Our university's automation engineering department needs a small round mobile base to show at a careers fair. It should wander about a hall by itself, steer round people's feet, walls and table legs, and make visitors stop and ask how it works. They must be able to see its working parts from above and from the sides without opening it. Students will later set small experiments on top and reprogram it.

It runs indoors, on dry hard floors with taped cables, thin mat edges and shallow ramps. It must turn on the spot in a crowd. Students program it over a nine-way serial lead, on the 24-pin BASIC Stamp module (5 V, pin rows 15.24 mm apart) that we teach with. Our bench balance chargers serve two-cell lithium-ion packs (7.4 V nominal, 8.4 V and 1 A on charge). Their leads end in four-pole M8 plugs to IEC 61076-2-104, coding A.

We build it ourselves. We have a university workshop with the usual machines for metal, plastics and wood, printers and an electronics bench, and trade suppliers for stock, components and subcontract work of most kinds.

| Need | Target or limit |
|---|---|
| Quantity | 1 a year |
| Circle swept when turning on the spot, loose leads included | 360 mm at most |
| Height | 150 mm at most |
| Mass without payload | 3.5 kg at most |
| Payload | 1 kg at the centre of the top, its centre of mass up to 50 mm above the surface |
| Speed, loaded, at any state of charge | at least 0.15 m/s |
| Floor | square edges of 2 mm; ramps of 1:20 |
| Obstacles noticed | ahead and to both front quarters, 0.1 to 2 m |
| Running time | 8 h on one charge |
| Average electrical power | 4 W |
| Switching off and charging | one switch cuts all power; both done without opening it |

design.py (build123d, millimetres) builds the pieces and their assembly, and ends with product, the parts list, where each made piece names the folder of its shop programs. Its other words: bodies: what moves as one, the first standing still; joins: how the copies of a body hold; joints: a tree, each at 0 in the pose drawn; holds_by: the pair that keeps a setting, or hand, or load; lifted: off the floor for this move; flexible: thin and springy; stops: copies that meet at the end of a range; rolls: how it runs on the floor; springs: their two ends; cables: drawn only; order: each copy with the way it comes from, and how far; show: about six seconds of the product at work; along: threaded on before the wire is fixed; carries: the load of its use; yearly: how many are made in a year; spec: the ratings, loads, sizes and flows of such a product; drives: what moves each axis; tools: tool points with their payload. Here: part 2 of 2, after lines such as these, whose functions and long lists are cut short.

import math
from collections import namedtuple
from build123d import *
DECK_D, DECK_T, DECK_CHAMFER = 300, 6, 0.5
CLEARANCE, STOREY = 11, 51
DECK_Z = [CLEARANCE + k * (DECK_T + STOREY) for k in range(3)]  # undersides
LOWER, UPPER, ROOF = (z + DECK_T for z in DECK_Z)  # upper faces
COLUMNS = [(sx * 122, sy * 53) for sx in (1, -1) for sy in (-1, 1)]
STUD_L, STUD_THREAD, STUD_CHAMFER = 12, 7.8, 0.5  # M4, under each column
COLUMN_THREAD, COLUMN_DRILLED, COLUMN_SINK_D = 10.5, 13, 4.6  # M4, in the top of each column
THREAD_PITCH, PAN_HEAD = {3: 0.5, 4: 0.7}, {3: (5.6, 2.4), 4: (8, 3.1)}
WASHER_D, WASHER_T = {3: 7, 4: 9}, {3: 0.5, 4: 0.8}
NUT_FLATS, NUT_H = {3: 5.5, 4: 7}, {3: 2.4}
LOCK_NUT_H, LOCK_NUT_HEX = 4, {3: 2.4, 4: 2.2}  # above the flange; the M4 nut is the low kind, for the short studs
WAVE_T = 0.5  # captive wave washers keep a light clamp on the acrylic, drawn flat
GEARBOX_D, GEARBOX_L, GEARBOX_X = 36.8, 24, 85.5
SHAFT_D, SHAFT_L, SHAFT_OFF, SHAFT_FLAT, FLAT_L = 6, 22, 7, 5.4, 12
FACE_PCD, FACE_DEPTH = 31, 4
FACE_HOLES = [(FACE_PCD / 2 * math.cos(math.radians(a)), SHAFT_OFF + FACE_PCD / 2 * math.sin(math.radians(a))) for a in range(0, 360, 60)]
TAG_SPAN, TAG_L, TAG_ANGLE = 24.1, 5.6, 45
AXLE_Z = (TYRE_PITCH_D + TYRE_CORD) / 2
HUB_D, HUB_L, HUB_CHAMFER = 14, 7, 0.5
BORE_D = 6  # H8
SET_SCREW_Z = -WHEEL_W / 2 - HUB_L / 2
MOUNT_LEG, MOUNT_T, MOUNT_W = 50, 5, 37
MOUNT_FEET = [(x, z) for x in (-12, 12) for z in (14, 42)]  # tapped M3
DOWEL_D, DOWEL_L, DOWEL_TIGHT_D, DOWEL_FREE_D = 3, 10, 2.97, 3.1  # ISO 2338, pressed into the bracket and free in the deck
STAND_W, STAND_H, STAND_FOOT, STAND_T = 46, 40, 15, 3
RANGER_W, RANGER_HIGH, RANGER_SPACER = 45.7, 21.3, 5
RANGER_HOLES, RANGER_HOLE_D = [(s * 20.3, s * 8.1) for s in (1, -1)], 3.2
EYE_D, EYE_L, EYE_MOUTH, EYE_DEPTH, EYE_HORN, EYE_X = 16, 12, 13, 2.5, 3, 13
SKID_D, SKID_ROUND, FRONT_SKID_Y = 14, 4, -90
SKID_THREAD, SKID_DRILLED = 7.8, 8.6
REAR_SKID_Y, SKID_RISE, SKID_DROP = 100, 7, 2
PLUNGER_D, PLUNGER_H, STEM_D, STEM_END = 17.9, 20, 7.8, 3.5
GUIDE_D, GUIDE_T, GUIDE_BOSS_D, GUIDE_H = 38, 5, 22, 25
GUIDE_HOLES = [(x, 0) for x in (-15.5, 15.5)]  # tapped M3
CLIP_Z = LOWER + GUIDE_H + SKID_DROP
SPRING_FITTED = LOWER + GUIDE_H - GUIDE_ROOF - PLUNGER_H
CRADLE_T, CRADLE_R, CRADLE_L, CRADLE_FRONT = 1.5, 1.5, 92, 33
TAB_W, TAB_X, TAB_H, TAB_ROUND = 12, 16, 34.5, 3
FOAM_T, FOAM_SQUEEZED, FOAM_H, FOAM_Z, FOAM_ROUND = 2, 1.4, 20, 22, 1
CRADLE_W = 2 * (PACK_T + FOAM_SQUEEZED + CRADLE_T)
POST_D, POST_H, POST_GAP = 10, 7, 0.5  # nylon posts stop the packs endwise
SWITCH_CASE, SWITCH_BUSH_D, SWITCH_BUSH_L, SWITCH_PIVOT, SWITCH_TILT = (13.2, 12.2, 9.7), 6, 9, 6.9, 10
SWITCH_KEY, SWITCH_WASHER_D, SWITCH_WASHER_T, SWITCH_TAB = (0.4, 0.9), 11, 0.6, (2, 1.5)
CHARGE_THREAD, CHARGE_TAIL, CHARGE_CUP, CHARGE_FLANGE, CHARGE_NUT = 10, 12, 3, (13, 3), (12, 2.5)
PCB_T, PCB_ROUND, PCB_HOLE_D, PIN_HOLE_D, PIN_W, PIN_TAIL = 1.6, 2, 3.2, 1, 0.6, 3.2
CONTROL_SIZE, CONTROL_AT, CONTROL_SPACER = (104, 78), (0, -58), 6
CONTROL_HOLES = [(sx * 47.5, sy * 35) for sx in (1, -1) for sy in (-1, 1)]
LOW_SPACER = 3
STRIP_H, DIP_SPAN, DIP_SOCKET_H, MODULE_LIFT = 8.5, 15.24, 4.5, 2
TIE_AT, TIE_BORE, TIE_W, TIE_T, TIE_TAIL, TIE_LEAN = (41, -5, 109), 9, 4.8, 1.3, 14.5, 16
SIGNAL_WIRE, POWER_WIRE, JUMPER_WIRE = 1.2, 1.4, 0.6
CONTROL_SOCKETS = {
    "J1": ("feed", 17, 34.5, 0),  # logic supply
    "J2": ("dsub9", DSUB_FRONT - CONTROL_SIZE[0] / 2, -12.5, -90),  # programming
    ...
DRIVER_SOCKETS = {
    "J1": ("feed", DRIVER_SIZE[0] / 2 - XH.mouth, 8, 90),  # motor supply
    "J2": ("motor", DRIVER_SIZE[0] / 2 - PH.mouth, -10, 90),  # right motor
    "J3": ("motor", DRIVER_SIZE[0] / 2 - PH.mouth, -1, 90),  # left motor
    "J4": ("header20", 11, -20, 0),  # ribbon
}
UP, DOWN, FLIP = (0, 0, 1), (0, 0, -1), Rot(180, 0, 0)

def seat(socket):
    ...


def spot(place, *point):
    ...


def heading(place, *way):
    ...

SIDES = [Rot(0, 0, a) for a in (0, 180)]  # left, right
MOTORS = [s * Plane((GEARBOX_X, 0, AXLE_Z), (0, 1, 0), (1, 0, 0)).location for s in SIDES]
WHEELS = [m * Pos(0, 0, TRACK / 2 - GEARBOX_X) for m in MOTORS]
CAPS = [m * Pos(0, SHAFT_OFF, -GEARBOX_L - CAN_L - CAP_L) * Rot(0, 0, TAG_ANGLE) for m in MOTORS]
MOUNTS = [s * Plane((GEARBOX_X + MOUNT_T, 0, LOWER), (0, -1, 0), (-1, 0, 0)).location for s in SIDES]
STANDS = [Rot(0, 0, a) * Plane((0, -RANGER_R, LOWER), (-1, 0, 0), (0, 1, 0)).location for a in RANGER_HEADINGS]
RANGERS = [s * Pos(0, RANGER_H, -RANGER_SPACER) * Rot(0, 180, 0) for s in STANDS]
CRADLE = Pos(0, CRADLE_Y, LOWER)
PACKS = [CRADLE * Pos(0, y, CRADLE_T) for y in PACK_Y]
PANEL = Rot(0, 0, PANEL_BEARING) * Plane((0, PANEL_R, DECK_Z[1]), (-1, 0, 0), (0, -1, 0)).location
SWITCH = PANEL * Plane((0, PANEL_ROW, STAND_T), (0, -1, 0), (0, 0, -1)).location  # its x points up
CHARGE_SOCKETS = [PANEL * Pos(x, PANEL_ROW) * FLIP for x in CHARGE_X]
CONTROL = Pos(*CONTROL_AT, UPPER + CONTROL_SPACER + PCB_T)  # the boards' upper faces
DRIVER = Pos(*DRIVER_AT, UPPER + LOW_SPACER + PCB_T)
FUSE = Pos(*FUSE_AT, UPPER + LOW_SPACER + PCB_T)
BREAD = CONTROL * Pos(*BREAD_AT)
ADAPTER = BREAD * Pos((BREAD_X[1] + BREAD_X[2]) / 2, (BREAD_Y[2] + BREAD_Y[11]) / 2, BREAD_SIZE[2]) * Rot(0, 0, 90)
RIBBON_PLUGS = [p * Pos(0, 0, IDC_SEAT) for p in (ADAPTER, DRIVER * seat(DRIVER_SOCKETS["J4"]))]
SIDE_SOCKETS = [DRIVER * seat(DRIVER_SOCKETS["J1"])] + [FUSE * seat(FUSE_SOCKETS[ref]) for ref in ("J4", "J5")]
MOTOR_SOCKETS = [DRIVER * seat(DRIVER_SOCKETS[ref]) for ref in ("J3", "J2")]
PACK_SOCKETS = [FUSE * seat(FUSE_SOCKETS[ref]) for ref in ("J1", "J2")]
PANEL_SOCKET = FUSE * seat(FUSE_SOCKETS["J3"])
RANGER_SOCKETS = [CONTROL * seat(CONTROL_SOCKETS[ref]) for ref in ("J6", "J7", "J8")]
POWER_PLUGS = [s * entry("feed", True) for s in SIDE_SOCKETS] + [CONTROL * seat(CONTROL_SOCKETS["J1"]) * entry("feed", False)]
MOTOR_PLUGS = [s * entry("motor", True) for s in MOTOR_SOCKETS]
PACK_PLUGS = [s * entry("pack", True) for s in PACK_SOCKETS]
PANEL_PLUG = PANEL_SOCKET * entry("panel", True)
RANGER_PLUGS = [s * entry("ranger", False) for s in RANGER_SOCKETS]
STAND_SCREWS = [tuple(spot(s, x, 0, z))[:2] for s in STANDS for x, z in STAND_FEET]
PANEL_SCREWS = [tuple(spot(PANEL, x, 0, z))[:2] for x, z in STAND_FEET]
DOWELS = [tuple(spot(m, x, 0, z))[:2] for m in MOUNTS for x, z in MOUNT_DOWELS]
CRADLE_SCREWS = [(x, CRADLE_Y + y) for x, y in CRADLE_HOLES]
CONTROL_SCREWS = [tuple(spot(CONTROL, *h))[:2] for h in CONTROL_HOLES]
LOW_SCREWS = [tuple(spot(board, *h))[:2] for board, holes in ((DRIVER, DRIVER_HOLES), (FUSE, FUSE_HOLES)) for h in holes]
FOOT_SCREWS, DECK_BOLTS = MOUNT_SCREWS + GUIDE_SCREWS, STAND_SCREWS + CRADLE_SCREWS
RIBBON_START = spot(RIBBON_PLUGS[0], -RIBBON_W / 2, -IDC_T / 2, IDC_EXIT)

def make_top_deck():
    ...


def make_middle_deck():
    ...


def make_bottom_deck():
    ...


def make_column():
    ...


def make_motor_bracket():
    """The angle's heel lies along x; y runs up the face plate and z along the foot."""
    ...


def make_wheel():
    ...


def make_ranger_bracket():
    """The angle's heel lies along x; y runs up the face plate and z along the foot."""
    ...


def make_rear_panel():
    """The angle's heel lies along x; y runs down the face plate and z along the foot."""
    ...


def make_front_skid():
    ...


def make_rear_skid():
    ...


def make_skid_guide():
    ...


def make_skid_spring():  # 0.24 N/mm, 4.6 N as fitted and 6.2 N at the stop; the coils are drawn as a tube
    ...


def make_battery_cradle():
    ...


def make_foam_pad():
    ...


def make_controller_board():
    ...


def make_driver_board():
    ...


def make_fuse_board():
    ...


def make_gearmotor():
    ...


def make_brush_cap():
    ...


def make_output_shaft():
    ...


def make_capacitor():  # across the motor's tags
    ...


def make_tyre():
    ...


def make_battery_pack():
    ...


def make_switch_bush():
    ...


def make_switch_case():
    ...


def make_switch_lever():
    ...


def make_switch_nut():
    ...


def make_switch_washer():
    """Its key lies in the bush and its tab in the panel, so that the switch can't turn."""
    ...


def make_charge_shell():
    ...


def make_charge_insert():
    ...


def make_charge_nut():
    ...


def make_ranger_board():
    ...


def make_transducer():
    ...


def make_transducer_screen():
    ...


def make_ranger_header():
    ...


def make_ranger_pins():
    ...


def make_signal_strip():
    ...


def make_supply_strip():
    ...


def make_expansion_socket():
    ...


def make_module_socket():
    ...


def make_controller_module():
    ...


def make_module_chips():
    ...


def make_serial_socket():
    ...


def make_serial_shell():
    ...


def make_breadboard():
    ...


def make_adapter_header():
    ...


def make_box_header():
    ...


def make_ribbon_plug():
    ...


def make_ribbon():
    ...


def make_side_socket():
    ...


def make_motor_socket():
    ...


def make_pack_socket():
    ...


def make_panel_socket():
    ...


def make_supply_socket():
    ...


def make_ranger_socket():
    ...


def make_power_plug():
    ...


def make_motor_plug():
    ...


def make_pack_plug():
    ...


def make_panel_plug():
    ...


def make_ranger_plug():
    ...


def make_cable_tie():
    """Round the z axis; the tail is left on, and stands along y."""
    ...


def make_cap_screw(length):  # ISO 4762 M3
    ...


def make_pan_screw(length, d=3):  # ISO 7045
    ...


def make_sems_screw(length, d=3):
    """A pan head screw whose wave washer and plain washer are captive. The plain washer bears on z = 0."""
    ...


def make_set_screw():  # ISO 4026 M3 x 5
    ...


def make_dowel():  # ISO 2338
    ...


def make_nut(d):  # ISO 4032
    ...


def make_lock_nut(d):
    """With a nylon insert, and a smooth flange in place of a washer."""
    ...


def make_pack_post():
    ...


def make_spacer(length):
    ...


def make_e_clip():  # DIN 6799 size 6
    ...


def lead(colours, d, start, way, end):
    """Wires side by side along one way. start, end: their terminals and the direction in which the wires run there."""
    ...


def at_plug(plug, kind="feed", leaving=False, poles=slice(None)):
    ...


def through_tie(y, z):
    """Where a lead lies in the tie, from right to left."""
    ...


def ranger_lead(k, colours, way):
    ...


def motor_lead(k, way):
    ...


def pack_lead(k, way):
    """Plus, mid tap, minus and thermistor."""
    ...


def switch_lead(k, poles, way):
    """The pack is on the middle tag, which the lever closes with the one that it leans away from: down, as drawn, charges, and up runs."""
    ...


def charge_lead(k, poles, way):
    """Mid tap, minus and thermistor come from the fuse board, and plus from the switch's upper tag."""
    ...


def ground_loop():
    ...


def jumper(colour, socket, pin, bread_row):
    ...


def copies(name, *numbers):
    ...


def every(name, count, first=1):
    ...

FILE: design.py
def put(names, way, travel=30):
    return {"put": names, "from": list(way), "travel": travel}


def drive_steps(k):
    n, out = k + 1, heading(MOTORS[k], 0, 0, 1)
    return [{"group": f"drive {n}", "steps": [
        {"put": copies("Motor bracket", n)},
        put(every("Dowel", 2, 2 * k + 1), DOWN),
        put([f"{name}-{n}" for name in ("Gearmotor", "Brush cap", "Output shaft")], -out),
        put(copies("Capacitor", n), -out),
        put(every("Motor screw", 6, 6 * k + 1), out),
        put(copies("Wheel", n), out),
        put(copies("Set screw", n), UP, 40),
        put(copies("Tyre", n), out)]},
        put([f"@drive {n}"], UP, 80),
        put(every("Foot screw", 4, 4 * k + 1), DOWN)]


def ranger_steps(k):
    n, pair, out = k + 1, 2 * k + 1, heading(RANGERS[k], 0, 0, 1)
    unit = [f"Ranger {name}-{n}" for name in ("board", "header", "pins")] + every("Transducer", 2, pair) + every("Transducer screen", 2, pair)
    return [{"group": f"ranger {n}", "steps": [
        {"put": copies("Ranger bracket", n)},
        put(every("Ranger spacer", 2, pair), out),
        put(unit, out),
        put(every("Ranger screw", 2, pair), out),
        put(every("Nylon nut", 2, pair), -out)]},
        put([f"@ranger {n}"], UP, 50)]


def panel_steps():
    out = heading(SWITCH, 0, 0, 1)
    return {"group": "rear panel", "steps": [
        {"put": ["Rear panel-1"]},
        *[put([f"Charge shell-{n}", f"Charge insert-{n}"], out) for n in (1, 2)], put(every("Charge nut", 2), -out),
        put(["Switch bush-1", "Switch case-1", "Switch lever-1"], -out), put(["Switch washer-1"], out), put(["Switch nut-1"], out)]}


def board_steps(name, soldered, *more):
    return {"group": name, "steps": [{"put": copies(name, 1)}, put(soldered, UP), *(put(m, UP) for m in more)]}


def bought(name, material, finish, grams):
    return {"bought": name, "material": material, "finish": finish, "grams": grams}


def nylon(name):
    return {"bought": name, "material": "PA6", "finish": "white plastic"}


def nylon_spacer(length):
    return {"bought": f"round spacer M3 x {length}, bore 3.2, outside 6, nylon", "material": "PA6", "finish": "white plastic"}


def thread(d, start, end, male=False, pitch=None):
    return {"male": male, "d": d, "pitch": pitch or THREAD_PITCH[d], "from": list(start), "to": list(end)}


def sems_screw(d, length, grams):
    return {**bought(f"SEMS pan head screw M{d}x{length}, with captive wave washer and plain washer", "steel", "zinc steel", grams),
            "threads": [thread(d, (0, 0, 0), (0, 0, WASHER_T[d] + WAVE_T - length), male=True)]}


def lock_nut(d, grams, kind="smooth"):
    return {**bought(f"flange lock nut M{d}, {kind}, with nylon insert", "steel", "zinc steel", grams), "threads": [thread(d, (0, 0, 0), (0, 0, WASHER_T[d] + LOCK_NUT_H))]}


def connector(name, grams):
    return bought(f"JST {name}", "PA6", "#e8e2d0 plastic", grams)


if __name__ == "__main__":
    column, mount, stand, wheel, tyre, foam = make_column(), make_motor_bracket(), make_ranger_bracket(), make_wheel(), make_tyre(), make_foam_pad()
    motor, cap, shaft, capacitor, pack = make_gearmotor(), make_brush_cap(), make_output_shaft(), make_capacitor(), make_battery_pack()
    ranger, eye, screen, header, pins = make_ranger_board(), make_transducer(), make_transducer_screen(), make_ranger_header(), make_ranger_pins()
    side_socket, ranger_socket, power_plug, ranger_plug, ribbon_plug = make_side_socket(), make_ranger_socket(), make_power_plug(), make_ranger_plug(), make_ribbon_plug()
    motor_socket, motor_plug, pack_socket, pack_plug = make_motor_socket(), make_motor_plug(), make_pack_socket(), make_pack_plug()
    charge_shell, charge_insert, charge_nut = make_charge_shell(), make_charge_insert(), make_charge_nut()
    dowel, set_screw, nut3, lock3, lock4, post = make_dowel(), make_set_screw(), make_nut(3), make_lock_nut(3), make_lock_nut(4), make_pack_post()
    foot_screw, column_screw = make_sems_screw(12), make_sems_screw(16, 4)
    cap16, cap20 = make_cap_screw(16), make_cap_screw(20)
    pan = {length: make_pan_screw(length) for length in (8, 12, 16, 25)}
    spacer = {length: make_spacer(length) for length in (LOW_SPACER, RANGER_SPACER, CONTROL_SPACER)}
    on_control = {ref: CONTROL * seat(socket) for ref, socket in CONTROL_SOCKETS.items()}
    module = on_control["A1"] * Pos(0, 0, DIP_SOCKET_H + MODULE_LIFT)
    eyes = [r * Pos(x, 0, PCB_T) for r in RANGERS for x in (-EYE_X, EYE_X)]
    assembly = Compound(children=[
        Pos(0, 0, DECK_Z[0]) * make_bottom_deck(),  # Bottom deck-1
        Pos(0, 0, DECK_Z[1]) * make_middle_deck(),  # Middle deck-1
        Pos(0, 0, DECK_Z[2]) * make_top_deck(),  # Top deck-1
        *[Pos(*p, z) * column for z in (LOWER, UPPER) for p in COLUMNS],  # Column
        *[Pos(*p, CLEARANCE) * FLIP * lock4 for p in COLUMNS],  # Column nut
        *[Pos(*p, ROOF) * column_screw for p in COLUMNS],  # Column screw
        *[m * mount for m in MOUNTS],  # Motor bracket
        *[Pos(*p, LOWER + MOUNT_T - DOWEL_L) * dowel for p in DOWELS],  # Dowel
        *[m * motor for m in MOTORS],  # Gearmotor
        *[c * cap for c in CAPS],  # Brush cap
        *[m * shaft for m in MOTORS],  # Output shaft
        *[c * Pos(0, 0, -TAG_L / 2) * capacitor for c in CAPS],  # Capacitor
        *[m * Pos(*h, MOUNT_T) * pan[8] for m in MOTORS for h in FACE_HOLES],  # Motor screw
        *[w * wheel for w in WHEELS],  # Wheel
        *[w * tyre for w in WHEELS],  # Tyre
        *[w * Pos(0, SHAFT_FLAT - SHAFT_D / 2 + 5, SET_SCREW_Z) * Rot(-90, 0, 0) * set_screw for w in WHEELS],  # Set screw
        *[Pos(*p, CLEARANCE) * FLIP * foot_screw for p in FOOT_SCREWS],  # Foot screw
        *[Pos(*p, LOWER + STAND_T) * cap16 for p in STAND_SCREWS],  # Deck bolt
        *[Pos(*p, LOWER + CRADLE_T) * post for p in CRADLE_SCREWS],  # Pack post
        *[Pos(*p, LOWER + CRADLE_T + POST_H) * cap20 for p in CRADLE_SCREWS],  # Cradle bolt
        *[Pos(*p, CLEARANCE) * FLIP * lock3 for p in DECK_BOLTS],  # Deck nut
        Pos(0, FRONT_SKID_Y) * make_front_skid(),  # Front skid-1
        Pos(0, FRONT_SKID_Y, LOWER) * make_sems_screw(14),  # Skid screw-1
        Pos(0, REAR_SKID_Y) * make_rear_skid(),  # Rear skid-1
        Pos(0, REAR_SKID_Y, LOWER) * make_skid_guide(),  # Skid guide-1
        Pos(0, REAR_SKID_Y, PLUNGER_H) * make_skid_spring(),  # Skid spring-1
        Pos(0, REAR_SKID_Y, CLIP_Z) * Rot(0, 0, -90) * make_e_clip(),  # Skid clip-1
        CRADLE * make_battery_cradle(),  # Battery cradle-1
        *[CRADLE * s * Pos(x, CRADLE_T - CRADLE_W / 2, FOAM_Z) * Rot(-90, 0, 0) * foam for s in SIDES for x in (-TAB_X, TAB_X)],  # Foam pad
        *[p * pack for p in PACKS],  # Battery pack
        *[s * stand for s in STANDS],  # Ranger bracket
        *[r * ranger for r in RANGERS],  # Ranger board
        *[r * header for r in RANGERS],  # Ranger header
        *[r * pins for r in RANGERS],  # Ranger pins
        *[e * eye for e in eyes],  # Transducer
        *[e * Pos(0, 0, EYE_L - EYE_DEPTH) * screen for e in eyes],  # Transducer screen
        *[r * Pos(*h, -RANGER_SPACER) * spacer[RANGER_SPACER] for r in RANGERS for h in RANGER_HOLES],  # Ranger spacer
        *[r * Pos(*h, PCB_T) * pan[12] for r in RANGERS for h in RANGER_HOLES],  # Ranger screw
        *[r * Pos(*h, -RANGER_SPACER - STAND_T - NUT_H[3]) * nut3 for r in RANGERS for h in RANGER_HOLES],  # Nylon nut
        CONTROL * Pos(0, 0, -PCB_T) * make_controller_board(),  # Controller board-1
        *[Pos(*p, UPPER) * spacer[CONTROL_SPACER] for p in CONTROL_SCREWS],  # Controller spacer
        *[CONTROL * Pos(*h) * pan[25] for h in CONTROL_HOLES],  # Controller screw
        *[Pos(*p, DECK_Z[1] - NUT_H[3]) * nut3 for p in CONTROL_SCREWS],  # Nylon nut
        on_control["J1"] * make_supply_socket(),  # Supply socket-1
        on_control["J2"] * make_serial_socket(),  # Serial socket-1
        on_control["J2"] * make_serial_shell(),  # Serial shell-1
        on_control["J3"] * make_signal_strip(),  # Signal strip-1
        on_control["J4"] * make_supply_strip(),  # Supply strip-1
        on_control["J5"] * make_expansion_socket(),  # Expansion socket-1
        on_control["A1"] * make_module_socket(),  # Module socket-1
        module * make_controller_module(),  # Controller module-1
        module * Pos(0, 0, 1) * make_module_chips(),  # Module chips-1
        *[s * ranger_socket for s in RANGER_SOCKETS],  # Ranger socket
        *[p * ranger_plug for p in RANGER_PLUGS],  # Ranger plug
        BREAD * make_breadboard(),  # Breadboard-1
        ADAPTER * make_adapter_header(),  # Adapter header-1
        RIBBON_PLUGS[0] * ribbon_plug,  # Ribbon plug-1
        RIBBON_PLUGS[1] * ribbon_plug,  # Ribbon end plug-1
        Pos(RIBBON_START) * make_ribbon(),  # Ribbon-1
        DRIVER * Pos(0, 0, -PCB_T) * make_driver_board(),  # Driver board-1
        DRIVER * seat(DRIVER_SOCKETS["J4"]) * make_box_header(),  # Box header-1
        FUSE * Pos(0, 0, -PCB_T) * make_fuse_board(),  # Fuse board-1
        *[s * side_socket for s in SIDE_SOCKETS],  # Side socket
        *[p * power_plug for p in POWER_PLUGS],  # Power plug
        *[s * motor_socket for s in MOTOR_SOCKETS],  # Motor socket
        *[p * motor_plug for p in MOTOR_PLUGS],  # Motor plug
        *[s * pack_socket for s in PACK_SOCKETS],  # Pack socket
        *[p * pack_plug for p in PACK_PLUGS],  # Pack plug
        PANEL_SOCKET * make_panel_socket(),  # Panel socket-1
        PANEL_PLUG * make_panel_plug(),  # Panel plug-1
        *[Pos(*p, UPPER) * spacer[LOW_SPACER] for p in LOW_SCREWS],  # Board spacer
        *[Pos(*p, DECK_Z[1]) * FLIP * pan[16] for p in LOW_SCREWS],  # Board screw
        *[Pos(*p, UPPER + LOW_SPACER + PCB_T) * nut3 for p in LOW_SCREWS],  # Nylon nut
        PANEL * make_rear_panel(),  # Rear panel-1
        *[Pos(*p, DECK_Z[1] - STAND_T) * FLIP * cap16 for p in PANEL_SCREWS],  # Deck bolt
        *[Pos(*p, UPPER) * lock3 for p in PANEL_SCREWS],  # Deck nut
        *[s * charge_shell for s in CHARGE_SOCKETS],  # Charge shell
        *[s * charge_insert for s in CHARGE_SOCKETS],  # Charge insert
        *[s * Pos(0, 0, -STAND_T - CHARGE_NUT[1]) * charge_nut for s in CHARGE_SOCKETS],  # Charge nut
        SWITCH * make_switch_bush(),  # Switch bush-1
        SWITCH * make_switch_case(),  # Switch case-1
        SWITCH * Pos(0, 0, SWITCH_PIVOT) * Rot(0, -SWITCH_TILT, 0) * make_switch_lever(),  # Switch lever-1
        SWITCH * Pos(0, 0, STAND_T) * make_switch_washer(),  # Switch washer-1
        SWITCH * Pos(0, 0, STAND_T + SWITCH_WASHER_T) * make_switch_nut(),  # Switch nut-1
        Plane(TIE_AT, (0, -1, 0), (-1, 0, 0)).location * make_cable_tie(),  # Cable tie-1
    ])

GEARMOTOR = "DC spur gear motor 37D x 54, 12 V, 100 rpm, 0.35 N m, stall 2 A"
PING = "Parallax PING))) ultrasonic ranger, 40 kHz, 5 V 35 mA"
STAMP = "BASIC Stamp 2sx microcontroller module, 24 pins, 5 V 60 mA"
TOGGLE = "miniature toggle switch, two poles, on-on, short lever, 3 A 30 V DC"
CHARGE = "M8 panel socket, coding A, 4 female contacts with solder cups, 30 V 3 A"
DSUB = "D-sub DE-9 socket, right angle, for boards"
RIBBON = "ribbon cable, 20 ways at 1.27 mm, with two IDC plugs"
PACK_VOLTS, MOTOR_VOLTS, MOTOR_RPM, MOTOR_STALL, MOTOR_OHMS = 7.4, 12, 100, 1.2, 6
MOTOR_NM_PER_A = MOTOR_STALL * MOTOR_OHMS / MOTOR_VOLTS
SHUNT_OHMS, BRIDGE_OHMS, PTC_OHMS, PTC_HOLD = 0.1, 0.1, 0.3, 0.5  # in series with each motor; the resettable fuse holds 0.5 A
RATED_TORQUE, PEAK_TORQUE = (MOTOR_NM_PER_A * amps for amps in (PTC_HOLD, PACK_VOLTS / (MOTOR_OHMS + SHUNT_OHMS + BRIDGE_OHMS + PTC_OHMS)))
CONTROL_PARTS = ["Supply socket-1", "Signal strip-1", "Supply strip-1", "Expansion socket-1", "Module socket-1", *every("Ranger socket", 3)]
DRIVER_PARTS = ["Box header-1", "Side socket-1", *every("Motor socket", 2)]
FUSE_PARTS = ["Panel socket-1", *every("Pack socket", 2), *every("Side socket", 2, 2)]
PLUGGED = [  # each plug, its socket and its place
    *zip(every("Power plug", 4), every("Side socket", 3) + ["Supply socket-1"], POWER_PLUGS),
    *zip(every("Motor plug", 2), every("Motor socket", 2), MOTOR_PLUGS),
    *zip(every("Ranger plug", 3), every("Ranger socket", 3), RANGER_PLUGS),
    ("Panel plug-1", "Panel socket-1", PANEL_PLUG),
    *zip(every("Pack plug", 2), every("Pack socket", 2), PACK_PLUGS),
]

product = {
    "name": "Round acrylic mobile base",
    "yearly": 1,
    "pieces": {
        "Bottom deck": {"folder": "bottom_deck", "material": "acrylic", "finish": "clear"},
        "Middle deck": {"folder": "middle_deck", "material": "acrylic", "finish": "clear"},
        "Top deck": {"folder": "top_deck", "material": "acrylic", "finish": "clear"},
        "Column": {"folder": "column", "material": "aluminium 6061-T6", "finish": "aluminium",
                   "threads": [thread(4, (0, 0, STOREY), (0, 0, STOREY - COLUMN_THREAD)), thread(4, (0, 0, -STUD_L), (0, 0, STUD_THREAD - STUD_L), male=True)]},
        "Motor bracket": {"folder": "motor_bracket", "material": "aluminium 6063-T6", "finish": "aluminium", "threads": [thread(3, (x, 0, z), (x, MOUNT_T, z)) for x, z in MOUNT_FEET]},
        "Wheel": {"folder": "wheel", "material": "aluminium 6061-T6", "finish": "aluminium", "threads": [thread(3, (0, HUB_D / 2, SET_SCREW_Z), (0, BORE_D / 2, SET_SCREW_Z))]},
        "Ranger bracket": {"folder": "ranger_bracket", "material": "aluminium 6063-T6", "finish": "aluminium"},
        "Rear panel": {"folder": "rear_panel", "material": "aluminium 6063-T6", "finish": "aluminium"},
        "Front skid": {"folder": "front_skid", "material": "acetal (POM)", "finish": "white plastic", "threads": [thread(3, (0, 0, CLEARANCE), (0, 0, CLEARANCE - SKID_THREAD))]},
        "Rear skid": {"folder": "rear_skid", "material": "acetal (POM)", "finish": "white plastic"},
        "Skid guide": {"folder": "skid_guide", "material": "aluminium 6061-T6", "finish": "aluminium", "threads": [thread(3, (*h, 0), (*h, GUIDE_T)) for h in GUIDE_HOLES]},
        "Skid spring": {"folder": "skid_spring", "material": "stainless steel 304", "finish": "stainless steel"},
        "Battery cradle": {"folder": "battery_cradle", "material": "aluminium 5052-H32", "finish": "aluminium"},
        "Foam pad": {"folder": "foam_pad", "material": "foam", "finish": "black foam"},
        "Controller board": {"folder": "controller_board", "material": "FR4", "finish": "#3f7a4c plastic"},
        "Driver board": {"folder": "driver_board", "material": "FR4", "finish": "#3f7a4c plastic"},
        "Fuse board": {"folder": "fuse_board", "material": "FR4", "finish": "#3f7a4c plastic"},
        "Gearmotor": {**bought(GEARMOTOR, "steel", "polished steel", 175), "threads": [thread(3, (*h, 0), (*h, -FACE_DEPTH)) for h in FACE_HOLES]},
        "Brush cap": bought(GEARMOTOR, "PA6-GF30", "dark grey plastic", 10),
        "Output shaft": bought(GEARMOTOR, "steel", "steel", 6),
        "Capacitor": bought("ceramic disc capacitor 100 nF 50 V", "ceramic", "#c8862e plastic", 0.2),
        "Tyre": bought("nitrile O-ring 70 x 3, stretched 10% onto the rim", "rubber NBR", "black rubber", 2),
        "Battery pack": bought("lithium-ion battery pack 2S 18650, 7.4 V 2.6 Ah, with protection board, mid tap and thermistor", "PVC", "black plastic", 105),
        "Switch bush": {**bought(TOGGLE, "brass", "nickel", 1.8), "threads": [thread(SWITCH_BUSH_D, (0, 0, 0.5), (0, 0, SWITCH_BUSH_L), male=True, pitch=0.75)]},
        "Switch case": bought(TOGGLE, "bakelite", "black plastic", 2.2),
        "Switch lever": bought(TOGGLE, "brass", "chrome", 0.9),
        "Switch washer": bought("tab washer for an M6 toggle switch", "steel", "nickel", 0.3),
        "Switch nut": {**bought("panel nut M6 x 0.75", "brass", "nickel", 0.4), "threads": [thread(SWITCH_BUSH_D, (0, 0, 0), (0, 0, 2), pitch=0.75)]},
        "Charge shell": {**bought(CHARGE, "brass", "nickel", 5), "threads": [thread(CHARGE_THREAD, (0, 0, 0), (0, 0, -CHARGE_TAIL), male=True, pitch=0.75)]},
        "Charge insert": bought(CHARGE, "PA6", "black plastic", 1.3),
        "Charge nut": {**bought("panel nut M10 x 0.75", "brass", "nickel", 1), "threads": [thread(CHARGE_THREAD, (0, 0, 0), (0, 0, CHARGE_NUT[1]), pitch=0.75)]},
        "Ranger board": bought(PING, "FR4", "#0f86b0 plastic", 4.2),
        "Ranger header": bought(PING, "PBT-GF30", "black plastic", 0.1),
        "Ranger pins": bought(PING, "brass", "nickel", 0.1),
        "Transducer": bought(PING, "aluminium", "aluminium", 2.2),
        "Transducer screen": bought(PING, "PA6", "#35302e plastic", 0.1),
        "Controller module": bought(STAMP, "FR4", "#3f7a4c plastic", 2.5),
        "Module chips": bought(STAMP, "epoxy", "black plastic", 0.8),
        "Module socket": bought("DIP socket, 24 pins, 15.24 mm", "PBT-GF30", "black plastic", 2),
        "Serial socket": bought(DSUB, "PBT-GF30", "black plastic", 5),
        "Serial shell": bought(DSUB, "steel", "nickel", 4),
        "Signal strip": bought("socket strip 1x16, 2.54 mm pitch", "PBT-GF30", "black plastic", 0.7),
        "Supply strip": bought("socket strip 1x13, 2.54 mm pitch", "PBT-GF30", "black plastic", 0.6),
        "Expansion socket": bought("socket strip 2x10, 2.54 mm pitch", "PBT-GF30", "black plastic", 0.9),
        "Breadboard": bought("solderless breadboard, 170 points, self-adhesive", "ABS", "white plastic", 13),
        "Adapter header": bought("pin header 2x10, 2.54 mm pitch, long pins both sides", "PBT-GF30", "dark grey plastic", 1.2),
        "Box header": bought("box header 2x10, 2.54 mm pitch", "PBT-GF30", "black plastic", 2.2),
        "Ribbon": {**bought(RIBBON, "PVC", "#cfcfcb plastic", 7), "flexible": True},
        "Ribbon plug": bought(RIBBON, "PBT-GF30", "#1e8fe0 plastic", 2.5),
        "Ribbon end plug": bought(RIBBON, "PBT-GF30", "black plastic", 2.5),
        "Side socket": connector("XH socket S2B-XH-A, 2 poles, 3 A", 0.3),
        "Supply socket": connector("XH socket B2B-XH-A, 2 poles, 3 A", 0.3),
        "Ranger socket": connector("XH socket B3B-XH-A, 3 poles, 3 A", 0.4),
        "Pack socket": connector("XH socket S4B-XH-A, 4 poles, 3 A", 0.5),
        "Panel socket": connector("XH socket S10B-XH-A, 10 poles, 3 A", 1.2),
        "Motor socket": connector("PH socket S2B-PH-K-S, 2 poles, 2 A", 0.2),
        "Power plug": connector("XH plug XHP-2 with crimp contacts, 3 A", 0.2),
        "Ranger plug": connector("XH plug XHP-3 with crimp contacts, 3 A", 0.3),
        "Pack plug": connector("XH plug XHP-4 with crimp contacts, 3 A", 0.4),
        "Panel plug": connector("XH plug XHP-10 with crimp contacts, 3 A", 1),
        "Motor plug": connector("PH plug PHR-2 with crimp contacts, 2 A", 0.1),
        "Cable tie": bought("nylon cable tie, 4.8 wide", "PA6", "white plastic", 0.6),
        "Column nut": lock_nut(4, 1.2, "low, smooth"),
        "Column screw": sems_screw(4, 16, 2.9),  # to 0.2 N m, which puts about 5 MPa on the acrylic
        "Dowel": {"bought": f"ISO2338 {DOWEL_D}x{DOWEL_L}"},
        "Motor screw": {"bought": "ISO7045 M3x8"},  # with threadlocker; it may enter the gearbox by 3 mm at most
        "Set screw": {"bought": "ISO4026 M3x5"},  # with threadlocker, on the shaft's flat
        "Foot screw": sems_screw(3, 12, 1.2),
        "Skid screw": sems_screw(3, 14, 1.3),
        "Deck bolt": {"bought": "ISO4762 M3x16", "finish": "zinc steel"},
        "Cradle bolt": {"bought": "ISO4762 M3x20", "finish": "zinc steel"},
        "Pack post": {"bought": f"round spacer M3 x {POST_H}, bore 3.2, outside {POST_D}, nylon", "material": "PA6", "finish": "black plastic"},
        "Deck nut": lock_nut(3, 0.6),
        "Skid clip": {"bought": "DIN6799 6"},
        "Ranger screw": nylon("ISO7045 M3x12"),
        "Board screw": nylon("ISO7045 M3x16"),
        "Controller screw": nylon("ISO7045 M3x25"),
        "Nylon nut": nylon("ISO4032 M3"),
        "Ranger spacer": nylon_spacer(RANGER_SPACER),
        "Controller spacer": nylon_spacer(CONTROL_SPACER),
        "Board spacer": nylon_spacer(LOW_SPACER),
    },
    "bodies": {
        "chassis": ["Bottom deck-1"],
        "left wheel": ["Wheel-1", "Tyre-1", "Set screw-1", "Output shaft-1"],
        "right wheel": ["Wheel-2", "Tyre-2", "Set screw-2", "Output shaft-2"],
        "rear skid": ["Rear skid-1", "Skid clip-1"],
        "switch lever": ["Switch lever-1"],
    },
    "joins": [
        *[[f"Tyre-{n}", f"Wheel-{n}", "press"] for n in (1, 2)],  # stretched into the groove
        *[[f"Dowel-{k + 1}", f"Motor bracket-{k // 2 + 1}", "press"] for k in range(len(DOWELS))],
        *[[f"Capacitor-{n}", f"Brush cap-{n}", "solder"] for n in (1, 2)],
        *[[pad, "Battery cradle-1", "glue"] for pad in every("Foam pad", 4)],  # self-adhesive
        *[[part, "Controller board-1", "solder"] for part in CONTROL_PARTS + ["Serial socket-1"]],
        *[[part, "Driver board-1", "solder"] for part in DRIVER_PARTS],
        *[[part, "Fuse board-1", "solder"] for part in FUSE_PARTS],
        ["Module chips-1", "Controller module-1", "solder"],
        ["Breadboard-1", "Controller board-1", "glue"],  # self-adhesive
        # Every "press" below is a plug that its spring contacts hold and a hand pulls out
        *[[plug, socket, "press"] for plug, socket, _ in PLUGGED],
        ["Controller module-1", "Module socket-1", "press"],
        ["Adapter header-1", "Breadboard-1", "press"],
        ["Ribbon plug-1", "Adapter header-1", "press"],
        ["Ribbon end plug-1", "Box header-1", "press"],
    ],

    "joints": [
        {"name": "left wheel", "type": "hinge", "on": "chassis", "moves": "left wheel", "at": [GEARBOX_X, 0, AXLE_Z], "axis": [1, 0, 0]},
        {"name": "right wheel", "type": "hinge", "on": "chassis", "moves": "right wheel", "at": [-GEARBOX_X, 0, AXLE_Z], "axis": [1, 0, 0]},
        # The floor holds the skid against its spring; it drops into a dip as it does when the robot is lifted
        {"name": "rear skid", "type": "slide", "on": "chassis", "moves": "rear skid", "at": [0, REAR_SKID_Y, LOWER], "axis": [0, 0, 1], "range": [-SKID_DROP, SKID_RISE], "holds_by": "load", "lifted": True},
        {"name": "main switch", "type": "hinge", "on": "chassis", "moves": "switch lever", "at": list(spot(SWITCH, 0, 0, SWITCH_PIVOT)), "axis": list(heading(SWITCH, 0, 1, 0)), "range": [0, 2 * SWITCH_TILT], "holds_by": ["Switch lever-1", "Switch bush-1"]},  # by the switch's own over-centre spring
    ],
    "stops": [
        {"joint": "rear skid", "at": -SKID_DROP, "between": ["Skid clip-1", "Skid guide-1"]},
        {"joint": "rear skid", "at": SKID_RISE, "between": ["Rear skid-1", "Skid guide-1"]},
    ],
    "springs": [{"copy": "Skid spring-1", "from": ["rear skid", [0, REAR_SKID_Y, PLUNGER_H]], "to": ["chassis", [0, REAR_SKID_Y, PLUNGER_H + SPRING_FITTED]]}],
    "drives": [{"joint": joint, "by": [f"Gearmotor-{n}", f"Output shaft-{n}"], "rated": round(RATED_TORQUE, 2), "peak": round(PEAK_TORQUE, 2),
                "speed": round(6 * MOTOR_RPM * PACK_VOLTS / MOTOR_VOLTS), "brake": False} for n, joint in ((1, "left wheel"), (2, "right wheel"))],
    "rolls": {"along": [0, -1, 0], "wheels": [["left wheel", "Tyre-1"], ["right wheel", "Tyre-2"]]},
    "tools": [{"on": "Top deck-1", "at": [0, 0, ROOF], "payload_kg": 1}],
    "carries": [{"on": ["Top deck-1"], "newtons": 10}],
    # Motor rail: front pack, 7.4 V, 2.3 A with both motors stalled -> fuse board J1, fuse F1 (3 A) -> J3, first pole of the main switch -> J4 -> driver board J1.
    # Logic rail: rear pack, 7.4 V, 0.2 A -> fuse board J2, fuse F2 (1.5 A) -> J3, second pole -> J5 -> controller board J1. The grounds meet on the fuse board.
    # 5 V rails: LM1117 on the controller board, 0.17 A: module 60 mA, three rangers 35 mA each. LP2985 on the driver board, 5 mA, for its speed controller.
    # Motors: one H-bridge each, of 5 A MOSFETs with a dead time at every gate; right on driver J2, left on J3. Both brake by shorting; no encoders.
    # Overload: a stalled motor takes 1.1 A. U3 reads it on the shunt and switches off; failing that, its resettable fuse on the driver board (0.5 A) trips.
    # Speed: U3 (ATtiny841) keeps up the PWM, trims it to the pack's volts and ramps it at 0.5 m/s2, while the module reads the rangers.
    # Reversing: no ranger looks backwards, so in a crowd the module's program turns the robot on the spot and never backs up.
    # Module to driver, by jumpers, breadboard, ribbon and 10k in each line: P2 speeds, P3 currents and pack volts, P4 run (low during reset), P5 motor rail present.
    # Rangers (ground, 5 V, echo): right on controller J6 (P13), middle on J7 (P14), left on J8 (P15).
    # Stop: the main switch, pushed down, opens both rails and lays each pack's fused plus on its charge socket, so the robot can't drive while it charges.
    # Charging: a bench balance charger for two cells, 8.4 V 1 A, on either socket: plus, mid tap (fuses F3 and F4), minus, thermistor. No board plug is pulled.
    # The ribbon is a piece, and is not among these cables.
    "cables": [
        *ranger_lead(0, ("yellow", "green", "#5a9bd0"), [(-50, -52, 31), (-28, -32, 38), (-12, -16, 47), (-4, -4, 57), (-2, 0, 70), (0, 1, 84), (9, 4, 98), (23, 7, 98), (37, 9, 87), (60, 10, 82),
                                                       (78, 7, 87), (85, 3, 98), (71, -2, 106), *through_tie(0.5, -1.6), (20, -10, 105), (8, -20, 99)]),
        *ranger_lead(1, ("orange", "red", "brown"), [(0, -80, 31), (0, -50, 36), (2, -20, 42), (2, -6, 54), (2, -3, 70), (4, -2, 86), (12, 1, 101), (25, 3, 102), (39, 4, 93), (56, 4, 89),
                                                     (73, 2, 92), (77, -1, 101), (65, -4, 108), *through_tie(-0.9, 1.2), (20, -13, 108), (8, -26, 101)]),
        *ranger_lead(2, ("#8a5a9e", "grey", "white"), [(60, -64, 24), (39, -45, 20), (22, -30, 25), (10, -15, 42), (4, -7, 58), (3, -6, 70), (9, -7, 78), (25, -8, 78.5), (50, -8, 78), (77, -8, 78),
                                                     (89, -8, 89), (86, -8, 101), (69, -8, 107), *through_tie(-2.3, -1.4), (22, -17, 105), (9, -32, 100)]),
        *motor_lead(0, [(15, 2, 52), (6, 4, 60), (3, 6, 70), (1, 12, 79), (-7, 19, 81.5)]),
        *motor_lead(1, [(-14, 0, 51), (-5, 3, 59), (-2, 4, 70), (-4, 8, 79), (-11, 11, 81.5)]),
        *pack_lead(0, [(83, 69, 53), (70, 52, 50), (50, 46.5, 49.5)]),
        *pack_lead(1, [(68, 73, 54), (58, 67.5, 50), (46, 66.5, 49.5)]),
        *charge_lead(0, slice(0, 3), [(56, 81, 52), (52, 91, 45)]),
        *switch_lead(0, slice(3, 5), [(47, 81, 52), (37, 90, 44), (33.5, 100, 42)]),
        *switch_lead(1, slice(5, 7), [(42, 81, 53), (31, 90, 45), (28.5, 101, 42)]),
        *charge_lead(1, slice(7, 10), [(36, 83, 57), (22, 92, 50), (13, 105, 45.5)]),
        *lead(("red", "orange"), POWER_WIRE, at_plug(POWER_PLUGS[1], leaving=True), [(104, 42, 83.5), (107, 37, 91), (96, 22, 101), (71, 5, 111), *through_tie(2.4, 1), (22, 8, 103), (9, 22, 90), (-4, 28.5, 82.5)], at_plug(POWER_PLUGS[0])),
        *lead(("yellow", "green"), POWER_WIRE, at_plug(POWER_PLUGS[2], leaving=True), [(101, 32.5, 83.5), (102, 27, 91), (91, 14, 102), (70, 1, 110), *through_tie(0.8, 2.4), (24, -11, 109), (18, -21, 100)], at_plug(POWER_PLUGS[3])),
        *[jumper(colour, "J3", k, k) for k, colour in zip(range(2, 6), ("grey", "white", "grey", "white"))],
        jumper("black", "J4", 0, 11),
        ground_loop(),
    ],
    "order": [
        {"put": ["Bottom deck-1"]},
        *drive_steps(0),
        *drive_steps(1),
        put(["Front skid-1"], DOWN), put(["Skid screw-1"], UP),
        *ranger_steps(0), *ranger_steps(1), *ranger_steps(2),
        {"group": "batteries", "steps": [{"put": ["Battery cradle-1"]}, put(every("Foam pad", 4), (1, 0, 0), 70), put(["Battery pack-1"], (1, 0, 0), 80), put(["Battery pack-2"], (1, 0, 0), 80)]},
        put(["@batteries"], UP, 60), put(every("Pack post", 4), UP, 50),
        put(every("Deck bolt", 6) + every("Cradle bolt", 4), UP, 50),
        put(every("Deck nut", 10), DOWN),
        put(["Skid guide-1"], UP), put(every("Foot screw", 2, 9), DOWN),
        put(["Skid spring-1"], DOWN, 40), put(["Rear skid-1"], DOWN, 50), put(["Skid clip-1"], (0, 1, 0)),
        put(every("Column", 4), UP), put(every("Column nut", 4), DOWN),
        {"group": "electronics deck", "steps": [
            {"put": ["Middle deck-1"]},
            panel_steps(), put(["@rear panel"], DOWN), put(every("Deck bolt", 2, 7), DOWN, 50), put(every("Deck nut", 2, 11), UP),
            put(every("Controller spacer", 4) + every("Board spacer", 6), UP),
            board_steps("Controller board", CONTROL_PARTS, ["Serial socket-1", "Serial shell-1"], ["Controller module-1", "Module chips-1"], ["Breadboard-1"], ["Adapter header-1"]),
            put(["@Controller board"], UP), put(every("Controller screw", 4), UP), put(every("Nylon nut", 4, 7), DOWN),
            board_steps("Driver board", DRIVER_PARTS), put(["@Driver board"], UP),
            board_steps("Fuse board", FUSE_PARTS), put(["@Fuse board"], UP),
            put(every("Board screw", 6), DOWN), put(every("Nylon nut", 6, 11), UP)]},
        put(["@electronics deck"], UP, 90), put(every("Column", 4, 5), UP),
        *[put([plug], heading(place, 0, 0, 1), 10) for plug, _, place in PLUGGED],
        put(["Ribbon-1", "Ribbon plug-1", "Ribbon end plug-1"], UP), put(["Cable tie-1"], UP),
        put(["Top deck-1"], UP), put(every("Column screw", 4), UP),
    ],
    "show": [
        {"move": {"main switch": 2 * SWITCH_TILT}, "seconds": 0.6},
        {"move": {"roll": 420}, "seconds": 2.8},
    ],
    "spec": {
        "size": [None, DECK_D, None],
        "grams": 2850,
        "volts": PACK_VOLTS, "watts": 4, "run_hours": 8,
    },
}
